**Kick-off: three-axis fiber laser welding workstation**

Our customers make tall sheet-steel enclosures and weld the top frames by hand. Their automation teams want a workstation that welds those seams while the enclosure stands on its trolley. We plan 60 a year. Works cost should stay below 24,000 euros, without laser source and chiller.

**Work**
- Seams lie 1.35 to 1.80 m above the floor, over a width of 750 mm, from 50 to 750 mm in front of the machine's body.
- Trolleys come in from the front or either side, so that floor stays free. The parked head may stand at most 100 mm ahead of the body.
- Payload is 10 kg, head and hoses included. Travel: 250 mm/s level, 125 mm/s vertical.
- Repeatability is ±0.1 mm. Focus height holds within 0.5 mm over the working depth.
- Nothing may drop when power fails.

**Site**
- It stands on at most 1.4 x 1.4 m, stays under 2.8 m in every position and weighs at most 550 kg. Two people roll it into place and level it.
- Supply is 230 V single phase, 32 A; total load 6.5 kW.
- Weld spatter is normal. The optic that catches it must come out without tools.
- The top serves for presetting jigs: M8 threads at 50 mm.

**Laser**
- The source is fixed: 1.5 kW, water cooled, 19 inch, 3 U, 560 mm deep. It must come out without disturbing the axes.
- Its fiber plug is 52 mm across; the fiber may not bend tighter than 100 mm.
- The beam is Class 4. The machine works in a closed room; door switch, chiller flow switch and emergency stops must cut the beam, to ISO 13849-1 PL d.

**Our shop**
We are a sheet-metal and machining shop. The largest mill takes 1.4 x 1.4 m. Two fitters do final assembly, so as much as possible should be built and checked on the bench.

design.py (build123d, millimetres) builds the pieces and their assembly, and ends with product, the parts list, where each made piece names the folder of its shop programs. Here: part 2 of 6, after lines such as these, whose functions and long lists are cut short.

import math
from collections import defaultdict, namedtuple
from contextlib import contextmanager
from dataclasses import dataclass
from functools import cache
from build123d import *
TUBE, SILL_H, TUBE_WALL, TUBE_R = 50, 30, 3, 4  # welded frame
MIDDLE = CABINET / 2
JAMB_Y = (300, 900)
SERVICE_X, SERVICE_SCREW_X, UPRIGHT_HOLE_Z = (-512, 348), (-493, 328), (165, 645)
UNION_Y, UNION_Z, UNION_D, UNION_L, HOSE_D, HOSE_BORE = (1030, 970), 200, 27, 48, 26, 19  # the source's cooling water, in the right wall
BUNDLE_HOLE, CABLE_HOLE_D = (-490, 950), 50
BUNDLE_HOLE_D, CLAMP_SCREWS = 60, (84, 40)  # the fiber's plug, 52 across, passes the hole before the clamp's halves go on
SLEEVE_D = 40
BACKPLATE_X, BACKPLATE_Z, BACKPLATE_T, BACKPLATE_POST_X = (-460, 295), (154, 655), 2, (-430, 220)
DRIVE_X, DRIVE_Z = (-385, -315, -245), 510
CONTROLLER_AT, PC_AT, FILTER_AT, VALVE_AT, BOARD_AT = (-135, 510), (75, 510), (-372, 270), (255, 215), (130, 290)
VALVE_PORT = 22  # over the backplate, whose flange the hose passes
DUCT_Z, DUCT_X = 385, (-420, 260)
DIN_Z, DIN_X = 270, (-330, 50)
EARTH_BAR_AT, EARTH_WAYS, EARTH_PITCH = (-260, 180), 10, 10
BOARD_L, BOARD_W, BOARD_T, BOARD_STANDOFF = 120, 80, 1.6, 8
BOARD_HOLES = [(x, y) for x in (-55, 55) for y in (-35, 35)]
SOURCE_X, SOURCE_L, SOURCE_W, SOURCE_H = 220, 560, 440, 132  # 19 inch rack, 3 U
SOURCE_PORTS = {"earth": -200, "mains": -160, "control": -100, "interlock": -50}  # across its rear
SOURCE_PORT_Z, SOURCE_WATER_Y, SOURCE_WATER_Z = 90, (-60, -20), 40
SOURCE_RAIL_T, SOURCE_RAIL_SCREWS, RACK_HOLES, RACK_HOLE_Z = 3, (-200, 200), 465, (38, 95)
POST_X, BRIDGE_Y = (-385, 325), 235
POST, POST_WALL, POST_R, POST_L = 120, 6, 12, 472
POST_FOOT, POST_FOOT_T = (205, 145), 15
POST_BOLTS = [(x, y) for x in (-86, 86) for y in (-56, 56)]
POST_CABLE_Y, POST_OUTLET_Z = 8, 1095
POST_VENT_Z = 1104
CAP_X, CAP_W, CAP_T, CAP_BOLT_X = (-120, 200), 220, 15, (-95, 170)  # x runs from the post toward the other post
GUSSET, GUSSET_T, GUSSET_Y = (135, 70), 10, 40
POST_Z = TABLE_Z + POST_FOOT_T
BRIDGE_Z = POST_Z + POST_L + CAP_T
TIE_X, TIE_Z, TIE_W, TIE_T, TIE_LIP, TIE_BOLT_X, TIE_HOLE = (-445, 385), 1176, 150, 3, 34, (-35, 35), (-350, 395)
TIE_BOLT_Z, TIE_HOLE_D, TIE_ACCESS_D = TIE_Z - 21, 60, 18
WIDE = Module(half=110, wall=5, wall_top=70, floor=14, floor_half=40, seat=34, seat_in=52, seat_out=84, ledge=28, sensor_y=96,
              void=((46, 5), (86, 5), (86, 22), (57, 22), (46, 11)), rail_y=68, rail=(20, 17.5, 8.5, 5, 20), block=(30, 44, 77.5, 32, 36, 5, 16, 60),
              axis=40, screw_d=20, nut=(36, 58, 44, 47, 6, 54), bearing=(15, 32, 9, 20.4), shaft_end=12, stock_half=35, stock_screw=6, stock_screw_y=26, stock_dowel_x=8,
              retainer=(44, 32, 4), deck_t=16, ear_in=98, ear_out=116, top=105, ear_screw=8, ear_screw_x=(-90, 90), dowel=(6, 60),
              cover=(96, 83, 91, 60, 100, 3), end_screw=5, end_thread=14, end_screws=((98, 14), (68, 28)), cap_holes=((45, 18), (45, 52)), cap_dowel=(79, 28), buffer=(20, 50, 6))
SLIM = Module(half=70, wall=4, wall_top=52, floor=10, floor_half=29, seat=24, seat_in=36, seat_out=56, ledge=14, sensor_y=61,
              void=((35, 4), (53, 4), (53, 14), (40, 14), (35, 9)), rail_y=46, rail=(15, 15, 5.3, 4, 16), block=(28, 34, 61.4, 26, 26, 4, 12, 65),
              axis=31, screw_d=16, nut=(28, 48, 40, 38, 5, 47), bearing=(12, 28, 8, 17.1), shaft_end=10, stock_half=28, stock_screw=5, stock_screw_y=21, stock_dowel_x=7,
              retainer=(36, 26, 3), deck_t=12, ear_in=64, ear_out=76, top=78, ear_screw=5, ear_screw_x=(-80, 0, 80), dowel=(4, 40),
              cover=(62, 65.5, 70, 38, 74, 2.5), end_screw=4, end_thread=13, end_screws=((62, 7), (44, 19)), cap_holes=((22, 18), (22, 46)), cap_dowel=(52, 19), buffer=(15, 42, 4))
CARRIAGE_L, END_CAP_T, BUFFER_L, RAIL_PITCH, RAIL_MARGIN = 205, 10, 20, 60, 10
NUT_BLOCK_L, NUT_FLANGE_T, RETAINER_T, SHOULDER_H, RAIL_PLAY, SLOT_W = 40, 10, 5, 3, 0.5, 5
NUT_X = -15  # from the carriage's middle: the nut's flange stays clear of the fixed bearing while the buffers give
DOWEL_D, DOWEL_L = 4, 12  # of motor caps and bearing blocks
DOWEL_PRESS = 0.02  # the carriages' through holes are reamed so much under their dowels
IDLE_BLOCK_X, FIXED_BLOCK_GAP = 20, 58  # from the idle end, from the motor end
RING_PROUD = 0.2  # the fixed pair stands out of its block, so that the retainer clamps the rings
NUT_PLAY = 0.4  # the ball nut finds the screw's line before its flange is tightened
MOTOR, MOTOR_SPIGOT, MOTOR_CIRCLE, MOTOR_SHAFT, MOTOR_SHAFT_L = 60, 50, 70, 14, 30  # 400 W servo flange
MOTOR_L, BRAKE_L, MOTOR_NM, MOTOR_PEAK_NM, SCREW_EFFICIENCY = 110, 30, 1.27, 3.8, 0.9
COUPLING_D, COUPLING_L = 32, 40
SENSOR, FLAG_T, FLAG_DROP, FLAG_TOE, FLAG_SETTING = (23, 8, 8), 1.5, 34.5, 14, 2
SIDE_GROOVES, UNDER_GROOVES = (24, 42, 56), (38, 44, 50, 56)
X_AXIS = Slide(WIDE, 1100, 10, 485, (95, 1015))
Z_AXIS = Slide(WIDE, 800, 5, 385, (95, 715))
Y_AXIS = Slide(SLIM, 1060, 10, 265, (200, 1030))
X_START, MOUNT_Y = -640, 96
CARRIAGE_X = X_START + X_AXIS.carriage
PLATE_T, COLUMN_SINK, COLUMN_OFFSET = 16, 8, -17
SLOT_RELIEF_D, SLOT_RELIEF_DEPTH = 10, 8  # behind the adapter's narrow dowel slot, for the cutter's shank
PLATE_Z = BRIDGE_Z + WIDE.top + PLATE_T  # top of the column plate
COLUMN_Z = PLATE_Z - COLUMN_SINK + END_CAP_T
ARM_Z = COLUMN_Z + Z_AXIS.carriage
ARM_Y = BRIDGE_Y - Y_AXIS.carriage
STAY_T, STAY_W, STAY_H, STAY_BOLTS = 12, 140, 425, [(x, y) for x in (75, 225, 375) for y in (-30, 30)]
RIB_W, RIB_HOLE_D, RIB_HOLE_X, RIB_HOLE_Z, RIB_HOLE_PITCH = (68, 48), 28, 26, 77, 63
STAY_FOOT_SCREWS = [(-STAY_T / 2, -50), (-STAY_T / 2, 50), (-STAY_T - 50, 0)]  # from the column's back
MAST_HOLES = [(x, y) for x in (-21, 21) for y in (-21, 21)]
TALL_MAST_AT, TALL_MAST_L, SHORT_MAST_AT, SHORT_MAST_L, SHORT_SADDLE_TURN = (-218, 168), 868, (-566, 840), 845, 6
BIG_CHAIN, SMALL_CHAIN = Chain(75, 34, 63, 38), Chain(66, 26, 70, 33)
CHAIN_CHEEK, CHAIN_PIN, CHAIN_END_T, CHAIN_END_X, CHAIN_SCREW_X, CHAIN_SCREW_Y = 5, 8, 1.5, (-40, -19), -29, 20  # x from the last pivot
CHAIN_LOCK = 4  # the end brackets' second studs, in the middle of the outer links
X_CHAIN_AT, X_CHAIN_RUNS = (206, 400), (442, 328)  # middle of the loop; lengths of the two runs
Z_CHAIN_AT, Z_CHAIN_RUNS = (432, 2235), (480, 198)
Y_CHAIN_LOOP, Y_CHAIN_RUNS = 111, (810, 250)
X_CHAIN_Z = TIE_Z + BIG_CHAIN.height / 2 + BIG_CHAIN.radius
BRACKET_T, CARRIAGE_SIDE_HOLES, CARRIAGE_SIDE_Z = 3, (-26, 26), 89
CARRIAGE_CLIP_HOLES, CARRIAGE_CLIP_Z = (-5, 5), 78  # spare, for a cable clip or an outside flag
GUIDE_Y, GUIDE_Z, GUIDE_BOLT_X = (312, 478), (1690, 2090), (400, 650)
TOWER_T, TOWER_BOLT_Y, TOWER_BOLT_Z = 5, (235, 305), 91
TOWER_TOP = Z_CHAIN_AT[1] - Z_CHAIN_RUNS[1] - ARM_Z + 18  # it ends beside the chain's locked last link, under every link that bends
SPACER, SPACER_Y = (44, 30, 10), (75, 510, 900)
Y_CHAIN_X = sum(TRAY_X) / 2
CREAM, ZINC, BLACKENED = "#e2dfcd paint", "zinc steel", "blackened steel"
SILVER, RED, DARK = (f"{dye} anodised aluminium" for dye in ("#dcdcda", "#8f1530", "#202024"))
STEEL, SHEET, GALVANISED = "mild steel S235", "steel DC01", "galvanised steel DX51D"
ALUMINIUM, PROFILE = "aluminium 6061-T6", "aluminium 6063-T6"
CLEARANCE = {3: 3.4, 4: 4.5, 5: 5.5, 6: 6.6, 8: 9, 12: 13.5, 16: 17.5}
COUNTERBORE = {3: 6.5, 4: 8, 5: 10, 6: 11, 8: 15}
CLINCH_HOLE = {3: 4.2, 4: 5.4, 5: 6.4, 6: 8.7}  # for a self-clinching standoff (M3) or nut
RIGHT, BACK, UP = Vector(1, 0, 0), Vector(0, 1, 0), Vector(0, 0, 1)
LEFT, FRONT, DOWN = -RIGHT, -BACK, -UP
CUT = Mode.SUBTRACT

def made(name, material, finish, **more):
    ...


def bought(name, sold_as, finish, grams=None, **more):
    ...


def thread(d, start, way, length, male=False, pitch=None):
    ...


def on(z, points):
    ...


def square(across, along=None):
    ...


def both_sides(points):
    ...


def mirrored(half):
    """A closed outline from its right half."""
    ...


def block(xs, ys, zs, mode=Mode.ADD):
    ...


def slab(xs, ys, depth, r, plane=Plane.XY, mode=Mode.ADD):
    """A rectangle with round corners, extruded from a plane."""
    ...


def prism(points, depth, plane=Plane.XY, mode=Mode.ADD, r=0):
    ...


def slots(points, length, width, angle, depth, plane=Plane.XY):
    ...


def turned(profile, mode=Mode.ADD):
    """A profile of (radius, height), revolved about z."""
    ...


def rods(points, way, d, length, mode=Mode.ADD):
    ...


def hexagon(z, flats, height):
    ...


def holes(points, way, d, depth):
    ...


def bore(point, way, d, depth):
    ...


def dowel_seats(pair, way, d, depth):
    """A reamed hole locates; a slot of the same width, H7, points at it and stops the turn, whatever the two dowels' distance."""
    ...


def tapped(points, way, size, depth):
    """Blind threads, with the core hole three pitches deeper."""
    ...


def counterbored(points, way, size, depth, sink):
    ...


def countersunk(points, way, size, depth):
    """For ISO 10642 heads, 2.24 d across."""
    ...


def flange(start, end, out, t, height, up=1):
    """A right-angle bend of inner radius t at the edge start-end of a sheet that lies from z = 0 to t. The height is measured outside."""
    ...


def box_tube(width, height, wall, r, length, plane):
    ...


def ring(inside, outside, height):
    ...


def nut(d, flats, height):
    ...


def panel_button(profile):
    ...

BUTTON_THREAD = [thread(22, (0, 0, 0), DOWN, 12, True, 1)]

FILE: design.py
@bought("Emission lamp", "pilot lamp D22, amber LED, 24 V 0.5 W", "#f0a010 plastic", 25, threads=BUTTON_THREAD)
def make_emission_lamp():
    return panel_button([(15, 5), (13, 6), (13, 16), (8, 21), (0, 22)])


def panel_socket():
    return panel_button([(15, 3), (10, 3), (10, 14), (8, 14), (8, 4), (0, 4)])


@bought("Interlock socket", "panel socket D22, eight poles 24 V 2 A, for the room's door switch and the chiller's flow switch", "chrome", 35, threads=BUTTON_THREAD)
def make_interlock_socket():
    return panel_socket()


@bought("Pendant socket", "panel socket D22, nineteen poles 24 V 2 A", "chrome", 35, threads=BUTTON_THREAD)
def make_pendant_socket():
    return panel_socket()


PENDANT = (72, 170, 36)


@bought("Pendant", "handwheel pendant 24 V with two-channel emergency stop, three-position enabling switch, magnet back, and coiled cord of 3 m with plug", "#e8c020 plastic", 550)
def make_pendant():
    with BuildPart() as pendant:
        width, height, depth = PENDANT
        slab((-width / 2, width / 2), (-height / 2, height / 2), depth, 12)
        for points, d, high in (([(0, -45)], 58, 14), ([(-18, 10), (18, 10)], 20, 12), ([(0, 55)], 20, 10)):  # handwheel, selectors, the stop's stem
            rods(on(depth, points), UP, d, high)
        rods([(0, 55, depth + 10)], UP, 38, 12)
        block((width / 2, width / 2 + 5), (-10, 30), (8, 28))  # enabling switch
        rods([(0, -height / 2, depth / 2)], FRONT, 14, 20)
    return pendant.part


@bought("Main switch", "main switch, two poles 230 V 40 A, for a D22 hole", "dark grey plastic", 160, threads=[thread(22, (0, 0, 0), UP, 12, True, 1)])
def make_main_switch():
    with BuildPart() as switch:
        slab((-25, 25), (-30, 30), 56, 3, Plane.XY.offset(-56))
        rods([(0, 0, 0)], UP, 22, 12)
    return switch.part


@bought("Switch handle", "padlockable handle for a D22 main switch", "#d01818 plastic", 40, threads=[thread(22, (0, 0, 0), UP, 12, pitch=1)])
def make_switch_handle():
    with BuildPart() as handle:
        turned([(11, 0), (30, 0), (30, 6), (24, 16), (0, 16), (0, 12), (11, 12)])
        slab((-6, 6), (-24, 24), 16, 5, Plane.XY.offset(16))
    return handle.part


@bought("Button nut", "ring nut M22 x 1 for a D22 button", "black plastic", 3, threads=[thread(22, (0, 0, 0), UP, 6, pitch=1)])
def make_button_nut():
    return nut(22, 27, 6)


@bought("Bundle clamp", f"half of a split flanged conduit clamp, {SLEEVE_D} mm, with rubber lining", "black plastic", 22)
def make_bundle_clamp():
    with BuildPart() as clamp:
        slab((-52, 52), (-36, 36), 5, 12)
        rods([(0, 0, 5)], UP, 56, 14)
        holes([(0, 0, 0)], UP, SLEEVE_D, 19)
        holes(on(0, square(*CLAMP_SCREWS)), UP, CLEARANCE[5], 5)
        split(bisect_by=Plane.XZ.offset(0.25))
    return clamp.part


# ================================================================ electrics and laser source
DRIVE_HOLES, CONTROLLER_HOLES, PC_HOLES = [(-12, 84), (12, -84)], square(110, 168), square(200, 168)
FILTER_HOLES, VALVE_HOLES, EARTH_BAR_HOLES = [(0, -58), (0, 58)], [(0, -20), (0, 20)], [(-60, 0), (60, 0)]
DUCT_HOLES, DIN_HOLES = [(-260, 0), (0, 0), (260, 0)], [(-180, 0), (0, 0), (180, 0)]
DUCT_AT, DIN_AT = (sum(DUCT_X) / 2, DUCT_Z), (sum(DIN_X) / 2, DIN_Z)
BACKPLATE_UNITS = [*(((x, DRIVE_Z), DRIVE_HOLES) for x in DRIVE_X), (CONTROLLER_AT, CONTROLLER_HOLES), (PC_AT, PC_HOLES), (FILTER_AT, FILTER_HOLES),
                   (VALVE_AT, VALVE_HOLES), (EARTH_BAR_AT, EARTH_BAR_HOLES), (DUCT_AT, DUCT_HOLES), (DIN_AT, DIN_HOLES)]
BACKPLATE_SCREWS = [(x, z) for x in BACKPLATE_POST_X for z in UPRIGHT_HOLE_Z]


@made("Backplate", GALVANISED, ZINC)
def make_backplate():
    with BuildPart() as plate:
        t = BACKPLATE_T
        block((BACKPLATE_X[0] + 2 * t, BACKPLATE_X[1] - 2 * t), BACKPLATE_Z, (0, t))
        for x, out in ((BACKPLATE_X[0] + 2 * t, LEFT), (BACKPLATE_X[1] - 2 * t, RIGHT)):
            flange((x, BACKPLATE_Z[0]), (x, BACKPLATE_Z[1]), out, t, 16)
        holes(on(0, BACKPLATE_SCREWS), UP, CLEARANCE[5], t)
        holes([(x + a, z + b, 0) for (x, z), pattern in BACKPLATE_UNITS for a, b in pattern], UP, CLINCH_HOLE[4], t)
        holes([(BOARD_AT[0] + a, BOARD_AT[1] + b, 0) for a, b in BOARD_HOLES], UP, CLINCH_HOLE[3], t)
    return plate.part


@made("Relay board", "FR4", "green plastic")
def make_relay_board():
    with BuildPart() as board:
        block((-BOARD_L / 2, BOARD_L / 2), (-BOARD_W / 2, BOARD_W / 2), (0, BOARD_T))
        holes(on(0, BOARD_HOLES), UP, 3.2, BOARD_T)
    return board.part


def wall_unit(width, height, depth, pattern):
    """A case on a 2 mm foot that stands out above and below."""
    reach = max(y for _, y in pattern) + 7
    block((-width / 2, width / 2), (-reach, reach), (0, 2))
    block((-width / 2, width / 2), (-height / 2, height / 2), (2, depth))
    holes(on(0, pattern), UP, CLEARANCE[4], 2)


@bought("Servo drive", "AC servo drive 400 W, 230 V, 2.8 A rated, 9 A peak, with braking resistor and quick-stop input", "#2c3038 plastic", 900)
def make_servo_drive():
    with BuildPart() as drive:
        wall_unit(44, 156, 140, DRIVE_HOLES)
        for z in range(14, 90, 10):
            block((16, 22), (-78, 78), (z, z + 5), CUT)  # heat sink
        block((-17, 17), (52, 70), (140, 142))  # display
        for xs, ys in (((-19, -5), (-10, 42)), ((-19, -5), (-68, -20)), ((3, 17), (2, 42)), ((3, 17), (-60, -36))):  # mains, motor, control, encoder
            block(xs, ys, (140, 152))
    return drive.part


@bought("Motion controller", "four-axis motion controller with laser output, 24 V 12 W", "#3a66a8 paint", 700)
def make_motion_controller():
    with BuildPart() as unit:
        wall_unit(140, 156, 34, CONTROLLER_HOLES)
        for y in (-60, -20, 20):
            block((-64, -50), (y, y + 34), (34, 44))
        block((48, 62), (-66, 66), (34, 46))
    return unit.part


@bought("Control PC", "fanless industrial PC, 24 V 40 W", "#8d9096 paint", 2600)
def make_control_pc():
    with BuildPart() as pc:
        wall_unit(230, 156, 62, PC_HOLES)
        for x in range(-105, 101, 14):
            block((x, x + 7), (-78, 78), (52, 62), CUT)
    return pc.part


@bought("Mains filter", "mains filter 250 V 32 A", ZINC, 450)
def make_mains_filter():
    with BuildPart() as unit:
        wall_unit(58, 100, 45, FILTER_HOLES)
    return unit.part


@bought("Gas valve", "2/2 solenoid valve for argon, 24 V 5 W, 8 bar, 6 mm push-in ports", "brass", 220)
def make_gas_valve():
    with BuildPart() as valve:
        wall_unit(30, 26, 30, VALVE_HOLES)
        rods([(-27, 0, VALVE_PORT)], RIGHT, 12, 54)
        slab((-14, 14), (-13, 13), 30, 5, Plane.XY.offset(30))
        holes([(-27, 0, VALVE_PORT)], RIGHT, 6.2, 54)
    return valve.part


EARTH_WAY_X = [EARTH_PITCH * (k - (EARTH_WAYS - 1) / 2) for k in range(EARTH_WAYS)]


@bought("Earth bar", f"earth bar, {EARTH_WAYS} ways for one conductor of up to 10 mm2 each, 63 A", "brass", 90, material="brass")
def make_earth_bar():
    with BuildPart() as bar:
        half = EARTH_PITCH * EARTH_WAYS / 2 + 2
        block((-half - 15, half + 15), (-5, 5), (0, 2))
        block((-half, half), (-5, 5), (2, 12))
        holes([(x, 0, 12) for x in EARTH_WAY_X], DOWN, 6.5, 6)
        holes(on(0, EARTH_BAR_HOLES), UP, CLEARANCE[4], 2)
    return bar.part


@bought("Wiring duct", "slotted wiring duct 40 x 60", "light grey plastic", 330)
def make_wiring_duct():
    with BuildPart() as duct:
        half = (DUCT_X[1] - DUCT_X[0]) / 2
        block((-half, half), (-20, 20), (0, 60))
        block((-half, half), (-18, 18), (2, 60), CUT)
        with Locations(*[(x, 0, 36) for x in range(20 - int(half), int(half), 40)]):
            Box(12, 40, 48, mode=CUT)
        holes(on(0, DUCT_HOLES), UP, CLEARANCE[4], 2)
    return duct.part


@bought("DIN rail", "top-hat rail 35 x 7.5, EN 60715", ZINC, 130)
def make_din_rail():
    with BuildPart() as rail:
        half = (DIN_X[1] - DIN_X[0]) / 2
        prism(mirrored([(13.5, 0), (13.5, 6.5), (17.5, 6.5), (17.5, 7.5), (12.5, 7.5), (12.5, 1)]), 2 * half, Plane.YZ.offset(-half))
        holes(on(0, DIN_HOLES), UP, CLEARANCE[4], 1)
    return rail.part


def din_unit(width, height, depth, nose):
    """A case that clips on the top-hat rail, with terminal shoulders above and below its nose."""
    with BuildPart() as unit:
        side = [(17.5, 7.5), (17.5, 6.5), (16.9, 6.5), (17.9, 4.5), (19, 4.5), (19, 22), (21, 22), (21, 7.5), (height / 2, 7.5), (height / 2, depth - 18), (nose / 2, depth - 18), (nose / 2, depth)]
        prism(mirrored(side), width, Plane.YZ.offset(-width / 2))
    return unit.part


@bought("Main breaker", "residual-current circuit breaker, two poles, 230 V C32, 30 mA type F", "white plastic", 240)
def make_main_breaker():
    return din_unit(36, 82, 76, 45)


def branch_breaker():
    return din_unit(17.8, 82, 76, 45)


@bought("Source breaker", "circuit breaker, one pole and neutral, 230 V C25", "white plastic", 120)
def make_source_breaker():
    return branch_breaker()


@bought("Drive breaker", "circuit breaker, one pole and neutral, 230 V C13", "white plastic", 120)
def make_drive_breaker():
    return branch_breaker()


@bought("Control breaker", "circuit breaker, one pole and neutral, 230 V C6", "white plastic", 120)
def make_control_breaker():
    return branch_breaker()


@bought("Contactor", "contactor, three poles 230 V 50 A, with mirror contact, coil 24 V", "dark grey plastic", 380)
def make_contactor():
    return din_unit(45, 78, 92, 44)


@bought("Safety relay", "two-channel safety relay, 24 V, PL e, monitored reset, two instant and two delayed contacts 6 A, status output", "#e8c020 plastic", 200)
def make_safety_relay():
    return din_unit(22.5, 100, 118, 64)


@bought("Power supply", "power supply 230 V to 24 V 10 A", "aluminium", 1000)
def make_power_supply():
    return din_unit(63, 125, 120, 90)


@bought("Fuse block", "fused distribution block 24 V, eight ways with 3 A fuses", "#e07820 plastic", 120)
def make_fuse_block():
    return din_unit(40, 72, 60, 36)


@bought("Terminal block", "terminal block, live and neutral, four ways each, 6 mm2 41 A", "light grey plastic", 110)
def make_terminal_block():
    return din_unit(50, 56, 50, 22)


SOURCE_LUG = SOURCE_L / 2
RACK_Y = JAMB_Y[0] - MIDDLE  # the rail's screw line from the source's middle


@made("Source rail", GALVANISED, ZINC)
def make_source_rail():
    """A shelf with a rack lug at each end, so that it serves both sides; y runs from the source's middle."""
    with BuildPart() as rail:
        t, outer, lug = SOURCE_RAIL_T, RACK_Y - 20, -SOURCE_W / 2 - 2
        root = SOURCE_LUG - 2 * t
        block((-root, root), (outer, lug + 40), (0, t))
        slab((-TUBE / 2 - 6, TUBE / 2 + 6), (outer - 10, RACK_Y + TUBE / 2 + 6), t, 4, mode=CUT)  # round the upright
        for side, out in ((-1, LEFT), (1, RIGHT)):
            block((side * root, side * (root - t)), (lug, lug + 40), (0, t), CUT)
            flange((side * root, outer), (side * root, lug), out, t, 115)
            holes([(side * SOURCE_LUG, -RACK_HOLES / 2, t + z) for z in RACK_HOLE_Z], -out, CLINCH_HOLE[6], t)
        holes([(x, RACK_Y, 0) for x in SOURCE_RAIL_SCREWS], UP, CLEARANCE[8], t)
    return rail.part


@bought("Laser source", "fiber laser source 1.5 kW, 1080 nm, 230 V 4.5 kW, 19 inch rack 3 U, water cooled, two-channel interlock", "#d9d9d6 paint", 35000)
def make_laser_source():
    with BuildPart() as source:
        front = SOURCE_LUG
        block((-front + 12, front), (-SOURCE_W / 2, SOURCE_W / 2), (0, SOURCE_H))
        block((front, front + 3), (-241.3, 241.3), (0, SOURCE_H))
        holes([(front, side * RACK_HOLES / 2, z) for side in (-1, 1) for z in RACK_HOLE_Z], RIGHT, CLEARANCE[6], 3)
        for y in (-195, 195):
            block((front + 3, front + 38), (y - 5, y + 5), (16, 116))
            block((front + 3, front + 28), (y - 5, y + 5), (26, 106), CUT)
        rods([(front + 3, y, 80) for y in (80, 130)], RIGHT, 22, 12)  # key and start
        rods([(-front + 12, 150, 70)], LEFT, 30, 40)  # fiber outlet
        rods([(-front + 12, y, SOURCE_WATER_Z) for y in SOURCE_WATER_Y], LEFT, HOSE_BORE, 25)
        for port, y in SOURCE_PORTS.items():
            rods([(-front + 12, y, SOURCE_PORT_Z)], LEFT, 6 if port == "earth" else 26, 20)
    return source.part


# ================================================================ bridge
@made("Post", STEEL, CREAM)
def make_post():
    with BuildPart() as post:
        box_tube(POST, POST, POST_WALL, POST_R, POST_L, Plane.XY)
        holes([(0, -POST / 2, POST_VENT_Z - POST_Z)], BACK, 5.5, POST_WALL)
        holes([(0, POST / 2, POST_OUTLET_Z - POST_Z)], FRONT, CABLE_HOLE_D, POST_WALL)
        holes([(x, POST / 2, TIE_BOLT_Z - POST_Z) for x in TIE_BOLT_X], FRONT, 6, POST_WALL)
    return post.part


@made("Post foot", STEEL, CREAM)
def make_post_foot():
    with BuildPart() as foot:
        slab((-POST_FOOT[0] / 2, POST_FOOT[0] / 2), (-POST_FOOT[1] / 2, POST_FOOT[1] / 2), POST_FOOT_T, 4)
        holes(on(0, POST_BOLTS), UP, CLEARANCE[12], POST_FOOT_T)
        holes([(0, POST_CABLE_Y, 0)], UP, CABLE_HOLE_D + 14, POST_FOOT_T)  # round the table's grommet
    return foot.part


CAP_BOLTS = [(x, side * MOUNT_Y) for x in CAP_BOLT_X for side in (-1, 1)]


@made("Post cap", STEEL, CREAM)
def make_post_cap():
    with BuildPart() as cap:
        slab(CAP_X, (-CAP_W / 2, CAP_W / 2), CAP_T, 4)
        holes(on(0, CAP_BOLTS), UP, CLEARANCE[8], CAP_T)
    return cap.part


@made("Post gusset", STEEL, CREAM)
def make_post_gusset():
    with BuildPart() as gusset:
        length, drop = GUSSET
        prism([(0, 0), (0, -drop), (22, -drop), (length, -6), (length, 0)], GUSSET_T)
    return gusset.part


def chain_screws(run):
    """The two screws in the bracket at the end of a run, from the middle of the loop."""
    return [(CHAIN_SCREW_X - run, side * CHAIN_SCREW_Y) for side in (-1, 1)]


@made("Tie", STEEL, CREAM)
def make_tie():
    """Ties the posts together and carries the X chain; y runs from the posts' back."""
    with BuildPart() as tie:
        t, back = TIE_T, BRIDGE_Y + POST / 2
        block(TIE_X, (2 * t, TIE_W - 2 * t), (0, t))
        flange((TIE_X[0], 2 * t), (TIE_X[1], 2 * t), FRONT, t, TIE_LIP, up=-1)
        flange((TIE_X[0], TIE_W - 2 * t), (TIE_X[1], TIE_W - 2 * t), BACK, t, 20)
        holes([(x + a, 0, TIE_BOLT_Z - TIE_Z + t) for x in POST_X for a in TIE_BOLT_X], BACK, CLEARANCE[6], t)
        holes([(TIE_HOLE[0], TIE_HOLE[1] - back, 0)], UP, TIE_HOLE_D, t)
        holes([(x + side * CAP_BOLT_X[1], BRIDGE_Y + MOUNT_Y - back, 0) for x, side in zip(POST_X, (1, -1))], UP, TIE_ACCESS_D, t)  # to the X module's screws
        holes([(X_CHAIN_AT[0] + a, X_CHAIN_AT[1] - back + b, 0) for a, b in chain_screws(X_CHAIN_RUNS[0])], UP, CLINCH_HOLE[5], t)
    return tie.part


# ================================================================ linear modules
def base_section(m, stock=0):
    """Outline and voids of the extrusion, with so much stock on the rail seats and on the floor under the bearing blocks. The rail on the -y side lies against its shoulder."""
    under = [p for y in UNDER_GROOVES for p in ((y - 0.75, 0), (y - 0.75, 1), (y + 0.75, 1), (y + 0.75, 0))] if m is SLIM else []
    side = [p for z in SIDE_GROOVES for p in ((m.half, z - 0.75), (m.half - 1, z - 0.75), (m.half - 1, z + 0.75), (m.half, z + 0.75))] if m is WIDE else []
    inside, shoulder, seat = m.half - m.wall, m.seat + SHOULDER_H, m.seat + stock
    land = [(m.floor_half - 2, m.floor), (m.floor_half - 2, m.floor + stock)] if stock else []

    def half(edge):
        return [*under, (m.half, 0), *side, (m.half, m.wall_top), (inside, m.wall_top), (inside, m.ledge), (m.seat_out, m.ledge), (m.seat_out, shoulder),
                (edge, shoulder), (edge, seat), (m.seat_in, seat), (m.seat_in, m.floor + m.seat_in - m.floor_half), (m.floor_half, m.floor), *land]

    voids = [list(m.void), [(-y, z) for y, z in m.void], *([mirrored([(19, 4), (19, m.floor - 4)])] if m is WIDE else [])]
    return half(m.rail_edge + RAIL_PLAY - stock) + [(-y, z) for y, z in reversed(half(m.rail_edge - stock))], voids


def rail_screws(a):
    return [(x, side * a.module.rail_y) for side in (-1, 1) for x in a.rail_holes]


def stock_screws(a):
    return [(x, side * a.module.stock_screw_y) for x in a.stocks for side in (-1, 1)]


def stock_dowels(m, middles=(0,)):
    return [(x + side * m.stock_dowel_x, side * m.stock_screw_y) for x in middles for side in (-1, 1)]


def cap_dowels(a):
    return [(a.length, y, z) for y, z in both_sides([a.module.cap_dowel])]


def sensor_screws(a):
    return [(x - 6, a.module.sensor_y) for x in a.sensors]


def base(a):
    m = a.module
    outline, voids = base_section(m)
    prism(outline, a.length, Plane.YZ)
    for void in voids:
        prism(void, a.length, Plane.YZ, CUT)
    holes(on(m.seat, rail_screws(a)), DOWN, m.rail[3], m.seat - m.void[2][1])
    holes(on(m.floor, stock_screws(a)), DOWN, m.stock_screw, m.floor)
    holes(on(m.floor, stock_dowels(m, a.stocks)), DOWN, DOWEL_D, DOWEL_L / 2 + 1)
    holes(cap_dowels(a), LEFT, DOWEL_D, DOWEL_L / 2 + 1)
    tapped(on(m.ledge, sensor_screws(a)), DOWN, 3, 6)
    slots([(sum(a.slot) / 2, m.slot_z)], a.slot[1] - a.slot[0], SLOT_W, 0, m.wall, Plane.XZ.offset(-m.half))
    for x, way in ((0, RIGHT), (a.length, LEFT)):
        tapped([(x, y, z) for y, z in both_sides(m.end_screws)], way, m.end_screw, m.end_thread)


X_MOUNT = [(x + side * a - X_START, b) for x, side in zip(POST_X, (1, -1)) for a, b in CAP_BOLTS]
GUIDE_BOLTS = [(x, -MOUNT_Y) for x in GUIDE_BOLT_X]
TRAY_SCREW_Z = 7


@made("X base", PROFILE, SILVER)
def make_x_base():
    with BuildPart() as part:
        base(X_AXIS)
        tapped(on(0, X_MOUNT), UP, 8, 17)
    return part.part


@made("Z base", PROFILE, SILVER)
def make_z_base():
    with BuildPart() as part:
        base(Z_AXIS)
        tapped(on(0, GUIDE_BOLTS), UP, 8, 17)
        holes(on(0, STAY_BOLTS), UP, 8, WIDE.floor)
    return part.part


@made("Y base", PROFILE, SILVER)
def make_y_base():
    with BuildPart() as part:
        base(Y_AXIS)
        tapped([(y - ARM_Y + k, -SLIM.half, TRAY_SCREW_Z) for y in SPACER_Y for k in (-8, 8)], BACK, 4, 10)
    return part.part


def cover_section(m):
    half, lip, shoulder, flat, crown, t = m.cover
    outer = [(flat, crown), (half, shoulder), (half, lip), (half - t, lip), (half - t, shoulder - 0.8 * t), (flat - 0.5, crown - t)]
    return mirrored(outer)


def cover_screw_y(m):
    return (-m.cover[3] * 2 / 3, m.cover[3] * 2 / 3) if m is WIDE else (-m.cover[3] / 2, m.cover[3] / 2)


def cover_screws(a):
    """The Z cover's lower end stands in the column plate, so that it lifts out once its two upper screws are undone."""
    ends = [a.length + END_CAP_T / 2] if a is Z_AXIS else [-END_CAP_T / 2, a.length + END_CAP_T / 2]
    return [(x, y, a.module.cover[4]) for x in ends for y in cover_screw_y(a.module)]


def cover(a):
    with BuildPart() as part:
        prism(cover_section(a.module), a.length + 2 * END_CAP_T, Plane.YZ.offset(-END_CAP_T))
        holes(cover_screws(a), DOWN, CLEARANCE[4], a.module.cover[5])
    return part.part


@made("X cover", PROFILE, SILVER)
def make_x_cover():
    return cover(X_AXIS)

@made("Z cover", PROFILE, SILVER)
def make_z_cover():
    return cover(Z_AXIS)


@made("Y cover", PROFILE, SILVER)
def make_y_cover():
    return cover(Y_AXIS)


def buffer_points(m):
    return both_sides([(m.buffer[1], m.deck_mid)])


def motor_screws(m):
    return [(a, m.axis + b) for a, b in square(MOTOR_CIRCLE / math.sqrt(2))]


def end_cap(m):
    """Lies on its inner face; x runs across the module and y up."""
    half, _, shoulder, flat, _, t = m.cover
    neck = half - t - 1
    prism(mirrored([(m.half, 0), (m.half, m.wall_top), (neck, m.wall_top), (neck, shoulder - t), (flat - 2, m.cap_top)]), END_CAP_T, r=3.5)
    counterbored(on(END_CAP_T, both_sides(m.end_screws)), DOWN, m.end_screw, END_CAP_T, m.end_screw + 0.5)
    holes(on(0, buffer_points(m)), UP, m.buffer[2], END_CAP_T)
    tapped([(y, m.cap_top, END_CAP_T / 2) for y in cover_screw_y(m)], FRONT, 4, 9)


def idle_cap(m):
    with BuildPart() as cap:
        end_cap(m)
        holes(on(0, both_sides(m.cap_holes)), UP, m.stock_screw, END_CAP_T)
    return cap.part


def motor_cap(m):
    with BuildPart() as cap:
        end_cap(m)
        bore((0, m.axis, END_CAP_T), DOWN, MOTOR_SPIGOT, 4)
        holes([(0, m.axis, 0)], UP, COUPLING_D + 4, END_CAP_T)
        holes(on(0, motor_screws(m)), UP, 5, END_CAP_T)
        dowel_seats(on(0, both_sides([m.cap_dowel])), UP, DOWEL_D, END_CAP_T)
        if m is WIDE:
            holes([(m.half - m.wall - 2.5, m.slot_z, 0)], UP, 4.5, END_CAP_T)  # sensor lead
    return cap.part


@made("Wide idle cap", ALUMINIUM, RED)
def make_wide_idle_cap():
    return idle_cap(WIDE)


@made("Slim idle cap", ALUMINIUM, RED)
def make_slim_idle_cap():
    return idle_cap(SLIM)


@made("Wide motor cap", ALUMINIUM, RED)
def make_wide_motor_cap():
    return motor_cap(WIDE)


@made("Slim motor cap", ALUMINIUM, RED)
def make_slim_motor_cap():
    return motor_cap(SLIM)


def block_places(m):
    return [(x * m.block[7], y * m.rail_y) for y in (-1, 1) for x in (-1, 1)]


def block_screws(m):
    return [(x + a, y + b) for x, y in block_places(m) for a, b in square(m.block[4], m.block[3])]


def nut_block_screws(m, middle=0):
    return [(middle + x, y) for x, y in square(22, 2 * m.stock_screw_y)]


def flange_screws(m):
    return square(m.nut[3] / math.sqrt(2))


def ear_screws(m):
    return [(x, side * m.ear_y) for x in m.ear_screw_x for side in (-1, 1)]


def ear_dowels(m):
    return [(side * m.dowel[1], -side * (m.ear_y + 1)) for side in (-1, 1)]


def flag_screws(m):
    return [(CARRIAGE_L / 2, m.sensor_y - k, m.deck_mid) for k in (0, 7)]


def carriage(m):
    """A deck on the guide blocks, with two ears that rise through the slots beside the cover. One shoulder lies against the blocks of the -y rail, the other has play."""
    with BuildPart() as part:
        prism(mirrored([(m.deck_edge, m.deck), (m.deck_edge, m.neck), (m.ear_out, m.neck), (m.ear_out, m.top), (m.ear_in, m.top), (m.ear_in, m.deck_top)]),
              CARRIAGE_L, Plane.YZ.offset(-CARRIAGE_L / 2))
        for shoulder in ((-m.deck_edge, -m.block_edge), (m.block_edge + RAIL_PLAY, m.deck_edge)):
            block((-CARRIAGE_L / 2, CARRIAGE_L / 2), shoulder, (m.deck - SHOULDER_H, m.deck))
        counterbored(on(m.deck_top, block_screws(m)), DOWN, m.block[5], m.deck_t, m.block[5] + 0.5)
        counterbored(on(m.deck_top, nut_block_screws(m, NUT_X)), DOWN, m.stock_screw, m.deck_t, m.stock_screw + 0.5)
        tapped(on(m.top, ear_screws(m)), DOWN, m.ear_screw, 2 * m.ear_screw + 2)
        holes(on(m.top, ear_dowels(m)), DOWN, m.dowel[0] - DOWEL_PRESS, m.top - m.neck)
        tapped(flag_screws(m), LEFT, 3, 7)
        if m is WIDE:
            for side, way in ((-1, BACK), (1, FRONT)):
                tapped([(x, side * m.ear_out, CARRIAGE_SIDE_Z) for x in CARRIAGE_SIDE_HOLES], way, 5, 11)
                tapped([(x, side * m.ear_out, CARRIAGE_CLIP_Z) for x in CARRIAGE_CLIP_HOLES], way, 3, 6)
    return part.part


@made("Wide carriage", ALUMINIUM, SILVER)
def make_wide_carriage():
    return carriage(WIDE)


@made("Slim carriage", ALUMINIUM, SILVER)
def make_slim_carriage():
    return carriage(SLIM)


def nut_block(m):
    """Stands with the screw's axis on z and the nut's flange on top; y points to the carriage."""
    with BuildPart() as part:
        top = m.deck - m.axis
        block((-m.stock_half, m.stock_half), (m.floor + 2 - m.axis, top), (0, NUT_BLOCK_L))
        bore((0, 0, NUT_BLOCK_L), DOWN, m.nut[0] + NUT_PLAY, NUT_BLOCK_L)
        tapped(on(NUT_BLOCK_L, flange_screws(m)), DOWN, m.nut[4], 13)
        tapped([(y, top, NUT_BLOCK_L / 2 + x) for x, y in nut_block_screws(m)], FRONT, m.stock_screw, 13)
    return part.part


@made("Wide nut block", ALUMINIUM, "aluminium")
def make_wide_nut_block():
    return nut_block(WIDE)


@made("Slim nut block", ALUMINIUM, "aluminium")
def make_slim_nut_block():
    return nut_block(SLIM)


STOCK_SINK = 9


def block_dowels(m):
    return [(y, m.floor - m.axis, m.stock_l / 2 + x) for x, y in stock_dowels(m)]


def bearing_block(m):
    """Holds the fixed pair at the motor end and the floating bearing at the other; the seat opens upward, and y points to the carriage."""
    with BuildPart() as part:
        top = m.deck - 2 - m.axis
        block((-m.stock_half, m.stock_half), (m.floor - m.axis, top), (0, m.stock_l))
        holes([(0, 0, 0)], UP, m.bearing[1] - 6, m.stock_l)
        bore((0, 0, m.stock_l), DOWN, m.bearing[1], 2 * m.bearing[2] - RING_PROUD)
        tapped(on(m.stock_l, square(m.retainer[1])), DOWN, m.retainer[2], 9)
        counterbored([(side * m.stock_screw_y, top, m.stock_l / 2) for side in (-1, 1)], FRONT, m.stock_screw, m.deck - 2 - m.floor, STOCK_SINK)
        dowel_seats(block_dowels(m), BACK, DOWEL_D, DOWEL_L / 2 + 1)
    return part.part


@made("Wide bearing block", ALUMINIUM, DARK)
def make_wide_bearing_block():
    return bearing_block(WIDE)


@made("Slim bearing block", ALUMINIUM, DARK)
def make_slim_bearing_block():
    return bearing_block(SLIM)


def retainer(m):
    with BuildPart() as part:
        half = m.retainer[0] / 2
        slab((-half, half), (-half, half), RETAINER_T, 4)
        holes([(0, 0, 0)], UP, m.bearing[1] - 6, RETAINER_T)
        holes(on(0, square(m.retainer[1])), UP, CLEARANCE[m.retainer[2]], RETAINER_T)
    return part.part


@made("Wide retainer", STEEL, "blackened steel")
def make_wide_retainer():
    return retainer(WIDE)


@made("Slim retainer", STEEL, "blackened steel")
def make_slim_retainer():
    return retainer(SLIM)


@made("Sensor flag", SHEET, ZINC)
def make_sensor_flag():
    """Hangs from the carriage's end; its toe points back under the carriage, out of an overrun's way, and is set 1.5 over the sensors."""
    with BuildPart() as flag:
        root = -FLAG_DROP + 2 * FLAG_T
        prism([(-4, root), (4, root), (4, 5), (-11, 5), (-11, -5), (-4, -5)], FLAG_T)
        flange((-4, root), (4, root), FRONT, FLAG_T, FLAG_TOE, up=-1)
        slots([(0, 0), (-7, 0)], CLEARANCE[3] + FLAG_SETTING, CLEARANCE[3], 90, FLAG_T)
    return flag.part


# ---------------------------------------------------------------- bought drive parts
def rail_section(m, play=0.0):
    w, h = m.rail[0] / 2 + play, m.rail[1]
    return mirrored([(w, 0), (w, 0.3 * h), (w - 2, 0.42 * h), (w - 2, 0.6 * h), (w, 0.72 * h), (w, h - 1 + play), (w - 1, h + play)])


def rail(a):
    with BuildPart() as part:
        m = a.module
        prism(rail_section(m), a.rail_l, Plane.YZ.offset(RAIL_MARGIN))
        points = [(x, 0, m.rail[1]) for x in a.rail_holes]
        holes(points, DOWN, CLEARANCE[m.rail[3]], m.rail[1])
        holes(points, DOWN, COUNTERBORE[m.rail[3]] - 0.5, m.rail[2])
    return part.part


def guide_block(m):
    with BuildPart() as part:
        height, width, length, across, along, screw = m.block[:6]
        block((-length / 2 + 12, length / 2 - 12), (-width / 2, width / 2), (4.5, height))
        block((-length / 2, length / 2), (-width / 2 + 0.5, width / 2 - 0.5), (4.5, height - 0.8))  # return caps and wipers
        rods([(length / 2, 0, height - 6)], RIGHT, 6, 8)  # grease nipple, reached past the carriage's end
        prism(rail_section(m, 0.04), length, Plane.YZ.offset(-length / 2), CUT)
        holes(on(height, square(along, across)), DOWN, screw, screw + 1)
    return part.part


def guide(a):
    return f"profile rail guide HGR{a.module.rail[0]} x {a.rail_l} with two blocks HGH{a.module.rail[0]}CA"


def block_threads(m):
    return [thread(m.block[5], p, DOWN, m.block[5] + 1) for p in on(m.block[0], square(m.block[4], m.block[3]))]


def journal_ends(a):
    """Along the screw: tip, circlip, floating bearing, start and end of the ball track, locknut, end of its thread, end of the shaft."""
    width = a.module.bearing[2]
    start, lock = IDLE_BLOCK_X + 2 * width - 2, a.length - FIXED_BLOCK_GAP + RING_PROUD
    return start - width - 4, start - width - 1, start - width, start, lock - 2 * width, lock, lock + 14, a.length - 24


def ball_screw(a):
    """Stands on z, measured from the module's idle end."""
    with BuildPart() as part:
        m = a.module
        tip, clip, seat, start, end, _, stud, last = journal_ends(a)
        j, r, e = m.bearing[0] / 2, m.screw_d / 2, m.shaft_end / 2
        turned([(0, tip), (j - 0.5, tip), (j, tip + 0.5), (j, clip), (j - 0.3, clip), (j - 0.3, seat), (j, seat), (j, start), (r, start), (r, end), (j, end),
                (j, stud - 0.5), (j - 0.5, stud), (e, stud), (e, last - 0.5), (e - 0.5, last), (0, last)])
    return part.part


def ball_nut(m):
    """The flange stands on z = 0."""
    with BuildPart() as part:
        body, disc, flats, _, screw, length = m.nut
        rods([(0, 0, 0)], UP, disc, NUT_FLANGE_T)
        block((-disc, disc), (-flats / 2, flats / 2), (0, NUT_FLANGE_T), Mode.INTERSECT)
        rods([(0, 0, 0)], DOWN, body - 0.02, length - NUT_FLANGE_T)
        holes([(0, 0, NUT_FLANGE_T)], DOWN, m.screw_d + 0.06, length)
        holes(on(0, flange_screws(m)), UP, CLEARANCE[screw], NUT_FLANGE_T)
    return part.part


def spindle(a):
    return f"ball screw SFU{a.module.screw_d}{a.lead:02d} C5 with nut and machined ends, {a.length - 45} long"


def spindle_thread(a):
    return [thread(a.module.bearing[0], (0, 0, journal_ends(a)[6]), DOWN, 16, True, 1)]


@bought("X rail", guide(X_AXIS), "steel", 2350)
def make_x_rail():
    return rail(X_AXIS)


@bought("X guide block", guide(X_AXIS), "#3c6b4a paint", 300, threads=block_threads(X_AXIS.module))
def make_x_guide_block():
    return guide_block(X_AXIS.module)


@bought("X ball screw", spindle(X_AXIS), "steel", 2500, threads=spindle_thread(X_AXIS))
def make_x_ball_screw():
    return ball_screw(X_AXIS)


@bought("X ball nut", spindle(X_AXIS), "steel", 330)
def make_x_ball_nut():
    return ball_nut(X_AXIS.module)


@bought("Z rail", guide(Z_AXIS), "steel", 1700)
def make_z_rail():
    return rail(Z_AXIS)


@bought("Z guide block", guide(Z_AXIS), "#3c6b4a paint", 300, threads=block_threads(Z_AXIS.module))
def make_z_guide_block():
    return guide_block(Z_AXIS.module)


@bought("Z ball screw", spindle(Z_AXIS), "steel", 1800, threads=spindle_thread(Z_AXIS))
def make_z_ball_screw():
    return ball_screw(Z_AXIS)


@bought("Z ball nut", spindle(Z_AXIS), "steel", 310)
def make_z_ball_nut():
    return ball_nut(Z_AXIS.module)


@bought("Y rail", guide(Y_AXIS), "steel", 1480)
def make_y_rail():
    return rail(Y_AXIS)


@bought("Y guide block", guide(Y_AXIS), "#3c6b4a paint", 180, threads=block_threads(Y_AXIS.module))
def make_y_guide_block():
    return guide_block(Y_AXIS.module)


@bought("Y ball screw", spindle(Y_AXIS), "steel", 1450, threads=spindle_thread(Y_AXIS))
def make_y_ball_screw():
    return ball_screw(Y_AXIS)


@bought("Y ball nut", spindle(Y_AXIS), "steel", 200)
def make_y_ball_nut():
    return ball_nut(Y_AXIS.module)


def inner_ring(m):
    return ring(m.bearing[0], m.bearing[3], m.bearing[2])


def outer_ring(m):
    return ring(m.bearing[3] + 0.1, m.bearing[1], m.bearing[2])


def locknut(m):
    with BuildPart() as part:
        rods([(0, 0, 0)], UP, m.bearing[3] - 0.6, 6)
        hexagon(6, m.bearing[0] + 7, 6)
        holes([(0, 0, 0)], UP, m.bearing[0], 12)
    return part.part


def circlip(m):
    with BuildPart() as part:
        rods([(0, 0, 0)], UP, m.bearing[3] - 0.6, 1)
        holes([(0, 0, 0)], UP, m.bearing[0] - 0.6, 1)
        block((0, m.bearing[3]), (-1, 1), (0, 1), CUT)
    return part.part


def coupling(m):
    """The screw's hub is at the bottom."""
    with BuildPart() as part:
        r, middle = COUPLING_D / 2, COUPLING_L / 2
        turned([(m.shaft_end / 2, 0), (r, 0), (r, middle - 4), (r - 3, middle - 4), (r - 3, middle - 1), (r, middle - 1), (r, middle + 1), (r - 3, middle + 1),
                (r - 3, middle + 4), (r, middle + 4), (r, COUPLING_L), (MOTOR_SHAFT / 2, COUPLING_L), (MOTOR_SHAFT / 2, middle), (m.shaft_end / 2, middle)])
        for z in (0, middle + 6):
            block((0, r), (-0.6, 0.6), (z, z + middle - 6), CUT)
    return part.part


def buffer(m):
    with BuildPart() as part:
        r = m.buffer[0] / 2
        turned([(0, -8), (m.buffer[2] / 2, -8), (m.buffer[2] / 2, 0), (r, 0), (r, BUFFER_L - 2), (r - 2, BUFFER_L), (0, BUFFER_L)])
    return part.part


@bought("Wide fixed inner", "angular contact ball bearing 7002 C, paired back to back", "steel", 11)
def make_wide_fixed_inner():
    return inner_ring(WIDE)


@bought("Wide fixed outer", "angular contact ball bearing 7002 C, paired back to back", "steel", 20)
def make_wide_fixed_outer():
    return outer_ring(WIDE)


@bought("Wide floating inner", "BEARING 6002", "steel")
def make_wide_floating_inner():
    return inner_ring(WIDE)


@bought("Wide floating outer", "BEARING 6002", "steel")
def make_wide_floating_outer():
    return outer_ring(WIDE)


@bought("Wide locknut", "precision locknut M15 x 1", "blackened steel", 17, threads=[thread(15, (0, 0, 0), UP, 12, pitch=1)])
def make_wide_locknut():
    return locknut(WIDE)


@bought("Wide circlip", "circlip DIN 471 15 x 1", "blackened steel", 1, flexible=True)
def make_wide_circlip():
    return circlip(WIDE)


@bought("Wide coupling", "disc coupling 32 x 40 with clamp hubs, bores 12 and 14, 6 Nm", "aluminium", 70)
def make_wide_coupling():
    return coupling(WIDE)


@bought("Wide buffer", "polyurethane buffer 20 x 20, 90 Shore A, with M6 stud", "black rubber", 13, threads=[thread(6, (0, 0, 0), DOWN, 8, male=True)])
def make_wide_buffer():
    return buffer(WIDE)


@bought("Slim fixed inner", "angular contact ball bearing 7001 C, paired back to back", "steel", 7)
def make_slim_fixed_inner():
    return inner_ring(SLIM)


@bought("Slim fixed outer", "angular contact ball bearing 7001 C, paired back to back", "steel", 14)
def make_slim_fixed_outer():
    return outer_ring(SLIM)


@bought("Slim floating inner", "BEARING 6001", "steel")
def make_slim_floating_inner():
    return inner_ring(SLIM)


@bought("Slim floating outer", "BEARING 6001", "steel")
def make_slim_floating_outer():
    return outer_ring(SLIM)


@bought("Slim locknut", "precision locknut M12 x 1", "blackened steel", 14, threads=[thread(12, (0, 0, 0), UP, 12, pitch=1)])
def make_slim_locknut():
    return locknut(SLIM)


@bought("Slim circlip", "circlip DIN 471 12 x 1", "blackened steel", 1, flexible=True)
def make_slim_circlip():
    return circlip(SLIM)


@bought("Slim coupling", "disc coupling 32 x 40 with clamp hubs, bores 10 and 14, 6 Nm", "aluminium", 70)
def make_slim_coupling():
    return coupling(SLIM)


@bought("Slim buffer", "polyurethane buffer 15 x 20, 90 Shore A, with M4 stud", "black rubber", 7, threads=[thread(4, (0, 0, 0), DOWN, 8, male=True)])
def make_slim_buffer():
    return buffer(SLIM)


SERVO = "AC servo motor 400 W, 60 flange, 230 V, 1.27 Nm, 3000 rpm, 17-bit absolute encoder"
BRAKED_SERVO = SERVO + ", spring-applied brake 24 V 1.3 Nm"
PLUG_Y = MOTOR / 2 + 9


def motor_plugs(length):
    """Distances of the power and the encoder plug from the flange."""
    return length - 48, length - 16


def servo(length):
    """The flange lies on z = 0 and the shaft points up; the plugs are on +y."""
    with BuildPart() as motor:
        half, bolts = MOTOR / 2, square(MOTOR_CIRCLE / math.sqrt(2))
        slab((-half, half), (-half, half), length - 30, 4, Plane.XY.offset(30 - length))
        slab((-half + 1.5, half - 1.5), (-half + 1.5, half - 1.5), 30, 8, Plane.XY.offset(-length))  # encoder cap
        for x, y in bolts:
            block((x * 0.8, x * 1.3), (y * 0.8, y * 1.3), (-length, -7), CUT)
        rods([(0, 0, 0)], UP, MOTOR_SPIGOT - 0.02, 3)
        for z in motor_plugs(length):
            block((-10, 10), (half - 2, PLUG_Y + 7), (-z - 9, -z + 9))
        holes(on(0, bolts), DOWN, CLEARANCE[5], 7)
        holes([(0, 0, 3)], DOWN, MOTOR_SHAFT + 0.06, 73)
    return motor.part


def servo_shaft():
    with BuildPart() as shaft:
        rods([(0, 0, -69.95)], UP, MOTOR_SHAFT, 69.95 + MOTOR_SHAFT_L)
        chamfer(shaft.edges().sort_by(Axis.Z)[-1], 0.5)
    return shaft.part


@bought("Servo stator", SERVO, "#1c1c20 paint", 1230)
def make_servo_stator():
    return servo(MOTOR_L)


@bought("Servo rotor", SERVO, "steel", 120)
def make_servo_rotor():
    return servo_shaft()


@bought("Brake servo stator", BRAKED_SERVO, "#1c1c20 paint", 1660)
def make_brake_servo_stator():
    return servo(MOTOR_L + BRAKE_L)


@bought("Brake servo rotor", BRAKED_SERVO, "steel", 120)
def make_brake_servo_rotor():
    return servo_shaft()


@bought("Axis sensor", "inductive sensor 8 x 8 x 23, 24 V PNP, 2.5 mm", "#d8a020 plastic", 4)
def make_axis_sensor():
    with BuildPart() as sensor:
        length, width, height = SENSOR
        block((-length / 2, length / 2), (-width / 2, width / 2), (0, height))
        block((-length / 2, -1), (-width / 2, width / 2), (4, height), CUT)
        holes([(-6, 0, 0)], UP, CLEARANCE[3], height)
    return sensor.part


# ================================================================ column and arm
def column_points(points):
    """Points (across, up) of the Z module's section, on the column plate."""
    return [(COLUMN_OFFSET + z, -y) for y, z in points]


STAY_FOOT = [(COLUMN_OFFSET + x, y) for x, y in STAY_FOOT_SCREWS]
TALL_MAST_SCREWS = [(TALL_MAST_AT[0] - CARRIAGE_X + a, TALL_MAST_AT[1] - BRIDGE_Y + b) for a, b in MAST_HOLES]


def carriage_plate():
    """Covers a wide carriage, with its screws and dowels."""
    slab((-CARRIAGE_L / 2, CARRIAGE_L / 2), (-WIDE.ear_out, WIDE.ear_out), PLATE_T, 1)
    holes(on(0, ear_screws(WIDE)), UP, CLEARANCE[8], PLATE_T)
    dowel_seats(on(0, ear_dowels(WIDE)), UP, WIDE.dowel[0], PLATE_T)


def column_seat():
    """The outline of the pocket that takes the Z module's idle cap and the end of its cover."""
    play = 0.25
    side, neck, wall = WIDE.half + play, WIDE.cover[0] + 1, WIDE.wall_top + play
    with BuildSketch() as seat:
        Polygon(*column_points(mirrored([(side, -play), (side, wall), (neck, wall), (neck, WIDE.cover[4] + 2 * play)])), align=None)
        fillet(seat.vertices(), 3.5)
    return seat.sketch


@made("Column plate", ALUMINIUM, SILVER)
def make_column_plate():
    with BuildPart() as plate:
        carriage_plate()
        extrude(column_seat().moved(Pos(0, 0, PLATE_T)), COLUMN_SINK, dir=DOWN, mode=CUT)
        countersunk(on(0, column_points(both_sides(WIDE.cap_holes))), UP, 6, PLATE_T - COLUMN_SINK)
        counterbored(on(0, STAY_FOOT), UP, 6, PLATE_T, 6.5)
        holes(on(0, TALL_MAST_SCREWS), UP, 5, PLATE_T)
    return plate.part


@made("Column stay", STEEL, CREAM)
def make_column_stay():
    """Lies flat, with y as its height"""
    with BuildPart() as stay:
        block((-STAY_W / 2, STAY_W / 2), (0, STAY_H), (0, STAY_T))
        holes([(y, x + COLUMN_Z - PLATE_Z, 0) for x, y in STAY_BOLTS], UP, CLEARANCE[8], STAY_T)
        tapped([(y, 0, STAY_T / 2) for _, y in STAY_FOOT_SCREWS[:2]], BACK, 6, 13)
    return stay.part


@made("Column rib", STEEL, CREAM)
def make_column_rib():
    with BuildPart() as rib:
        prism([(0, 0), (RIB_W[0], 0), (RIB_W[1], STAY_H - 20), (RIB_W[1] - 20, STAY_H), (0, STAY_H)], STAY_T)
        holes([(RIB_HOLE_X, RIB_HOLE_Z + k * RIB_HOLE_PITCH, 0) for k in range(5)], UP, RIB_HOLE_D, STAY_T)
        tapped([(-STAY_FOOT_SCREWS[2][0] - STAY_T, 0, STAY_T / 2)], BACK, 6, 13)
    return rib.part


def adapter_points(points):
    """Points (along, across) of the Y carriage, on the adapter, whose x is up and whose y points to the front."""
    return [(-y, -x) for x, y in points]


TOWER_BOLTS = [(TOWER_BOLT_Z, BRIDGE_Y - y) for y in TOWER_BOLT_Y]
ARM_DOWELS = on(0, adapter_points(ear_dowels(SLIM)))


@made("Arm adapter", ALUMINIUM, SILVER)
def make_arm_adapter():
    with BuildPart() as plate:
        carriage_plate()
        counterbored(on(0, adapter_points(ear_screws(SLIM))), UP, SLIM.ear_screw, PLATE_T, 6)
        dowel_seats(ARM_DOWELS, UP, SLIM.dowel[0], PLATE_T)
        holes(ARM_DOWELS[1:], UP, SLOT_RELIEF_D, SLOT_RELIEF_DEPTH)
        holes(on(0, TOWER_BOLTS), UP, 6, PLATE_T)
    return plate.part


# ================================================================ drag chains and their brackets
def link_swing(chain):
    """A link bends from just past straight to just under the chain's radius."""
    return -2, 2 * math.degrees(math.asin(chain.pitch / 2 / chain.radius)) + 2.5


def chain_link(chain, outer):
    """Runs along x from its first pivot, and bends toward +z only. The pins of the inner links snap into the cheeks of the outer ones."""
    width, height, _, pitch = chain
    half, hub, lap = height / 2 - 0.5, 0.64 * height, CHAIN_CHEEK / 2 - 0.1
    back, relief = (half * math.tan(math.radians(abs(angle) / 2)) for angle in link_swing(chain))
    with BuildPart() as link:
        prism([(back, -half), (pitch - back, -half), (pitch - back, 0), (pitch - relief, half), (relief, half), (back, 0)], width, Plane.XZ.offset(-width / 2))
        block((0, pitch), (CHAIN_CHEEK - width / 2, width / 2 - CHAIN_CHEEK), (2.5 - half, half - 2.5), CUT)
        for side in (-1, 1):
            pivots, inward = lambda depth: [(x, side * (width / 2 - depth), 0) for x in (0, pitch)], FRONT * side
            holes(pivots(lap if outer else 0), inward, hub + 0.6, CHAIN_CHEEK - lap)
            rods(pivots(0 if outer else CHAIN_CHEEK - lap), inward, hub, lap)
            if outer:
                holes(pivots(0), inward, CHAIN_PIN + 0.2, lap)
                holes([(pitch / 2, side * width / 2, 0)], inward, CHAIN_LOCK + 0.1, lap)
            else:
                rods(pivots(0.2), inward, CHAIN_PIN, lap)
    return link.part


def chain_end(chain):
    """A fork that locks the last link by two studs a side, with a foot behind it."""
    with BuildPart() as end:
        inside, low, ear, lock = chain.width / 2 + 0.15, -chain.height / 2, 0.32 * chain.height, chain.pitch / 2
        block(CHAIN_END_X, (-inside, inside), (low, low + CHAIN_END_T))
        for side in (-1, 1):
            prism([(CHAIN_END_X[0], low), (CHAIN_END_X[1], low), (0, -ear), (lock, -ear), (lock, ear), (CHAIN_END_X[0], ear)], 2, Plane.XZ.offset(-side * (inside + 1) - 1))
            rods([(lock, side * inside, 0)], BACK * side, 2 * ear, 2)
            rods([(0, side * inside, 0)], FRONT * side, CHAIN_PIN, 2.4)
            rods([(lock, side * inside, 0)], FRONT * side, CHAIN_LOCK, 2.4)
        holes(on(low, chain_screws(0)), UP, CLEARANCE[5], CHAIN_END_T)
    return end.part


def chain_pivots(chain, runs, shift=0):
    """The pivots (x, z) of two runs along -x and the half circle between them, when the end of the second run has moved so far."""
    radius, pitch = chain.radius, chain.pitch

    def track(s):
        angle = min(max((s - loop) / radius, 0), math.pi)
        return min(s, loop) + radius * math.sin(angle) - max(s - loop - math.pi * radius, 0), -radius * math.cos(angle)

    loop = shift / 2
    for _ in range(8):
        s, pivots = -runs[0], [(-runs[0], -radius)]
        for _ in range(round((sum(runs) + math.pi * radius) / pitch)):
            for _ in range(8):
                s += pitch - math.dist(track(s), pivots[-1])
            pivots.append(track(s))
        loop += (shift - runs[1] - pivots[-1][0]) / 2
    return pivots


def chain_headings(chain, runs, shift=0):
    pivots = chain_pivots(chain, runs, shift)
    return [math.degrees(math.atan2(b[1] - a[1], b[0] - a[0])) for a, b in zip(pivots, pivots[1:])]


def chain_bends(chain, runs, shift=0):
    headings = chain_headings(chain, runs, shift)
    return [b - a for a, b in zip([0, *headings], headings)]


BIG_DRAG_CHAIN, SMALL_DRAG_CHAIN = (f"closed drag chain {c.height} x {c.width}, R{c.radius}, pitch {c.pitch}, with locking end brackets" for c in (BIG_CHAIN, SMALL_CHAIN))


@bought("Big chain outer link", BIG_DRAG_CHAIN, "#26262a plastic", 28, material="PA6-GF30")
def make_big_chain_outer_link():
    return chain_link(BIG_CHAIN, True)


@bought("Big chain inner link", BIG_DRAG_CHAIN, "#26262a plastic", 28, material="PA6-GF30")
def make_big_chain_inner_link():
    return chain_link(BIG_CHAIN, False)


@bought("Big chain end", BIG_DRAG_CHAIN, "blackened steel", 55)
def make_big_chain_end():
    return chain_end(BIG_CHAIN)


@bought("Small chain outer link", SMALL_DRAG_CHAIN, "#26262a plastic", 18, material="PA6-GF30")
def make_small_chain_outer_link():
    return chain_link(SMALL_CHAIN, True)


@bought("Small chain inner link", SMALL_DRAG_CHAIN, "#26262a plastic", 18, material="PA6-GF30")
def make_small_chain_inner_link():
    return chain_link(SMALL_CHAIN, False)


@bought("Small chain end", SMALL_DRAG_CHAIN, "blackened steel", 45)
def make_small_chain_end():
    return chain_end(SMALL_CHAIN)


X_CHAIN_TOP = X_CHAIN_Z + BIG_CHAIN.radius + BIG_CHAIN.height / 2


@made("X chain bracket", STEEL, CREAM)
def make_x_chain_bracket():
    """x runs from the carriage's middle, y from its rear ear"""
    with BuildPart() as bracket:
        t, chain_y = BRACKET_T, X_CHAIN_AT[1] - BRIDGE_Y - WIDE.ear_out
        block((-36, 36), (2 * t, chain_y + 38), (0, t))
        flange((-36, 2 * t), (36, 2 * t), FRONT, t, 28, up=-1)
        holes([(x, 0, BRIDGE_Z + CARRIAGE_SIDE_Z - X_CHAIN_TOP) for x in CARRIAGE_SIDE_HOLES], BACK, CLEARANCE[5], t)
        holes([(X_CHAIN_AT[0] - CARRIAGE_X + a, chain_y + b, 0) for a, b in chain_screws(X_CHAIN_RUNS[1])], UP, CLINCH_HOLE[5], t)
    return bracket.part


def z_chain_screws(run):
    return [(Z_CHAIN_AT[0] + b, Z_CHAIN_AT[1] + a) for a, b in chain_screws(Z_CHAIN_RUNS[run])]


def y_chain_screws(run):
    return [(Y_CHAIN_X + b, Y_CHAIN_LOOP - a) for a, b in chain_screws(Y_CHAIN_RUNS[run])]


@made("Z chain guide", STEEL, CREAM)
def make_z_chain_guide():
    """Lies flat; x is the machine's y, and y the height over its lower edge"""
    with BuildPart() as guide:
        t, height = BRACKET_T, GUIDE_Z[1] - GUIDE_Z[0]
        block((GUIDE_Y[0], GUIDE_Y[1] - 2 * t), (0, height), (0, t))
        flange((GUIDE_Y[1] - 2 * t, 0), (GUIDE_Y[1] - 2 * t, height), RIGHT, t, 30)
        holes([(BRIDGE_Y - y, COLUMN_Z + x - GUIDE_Z[0], 0) for x, y in GUIDE_BOLTS], UP, CLEARANCE[8], t)
        holes([(y, z - GUIDE_Z[0], 0) for y, z in z_chain_screws(0)], UP, CLINCH_HOLE[5], t)
    return guide.part


@made("Chain tower", STEEL, CREAM)
def make_chain_tower():
    """Stands on the adapter and takes the ends of the Z and Y chains; x is the machine's y, and y the height over the arm's middle."""
    with BuildPart() as tower:
        prism([(215, 80), (325, 80), (325, 106), (472, 160), (472, TOWER_TOP), (392, TOWER_TOP), (392, 240), (255, 240), (215, 106)], TOWER_T, r=5)
        holes([(y, TOWER_BOLT_Z, 0) for y in TOWER_BOLT_Y], UP, CLEARANCE[6], TOWER_T)
        holes([(y, z - ARM_Z, 0) for y, z in z_chain_screws(1)], UP, 5, TOWER_T)
    return tower.part
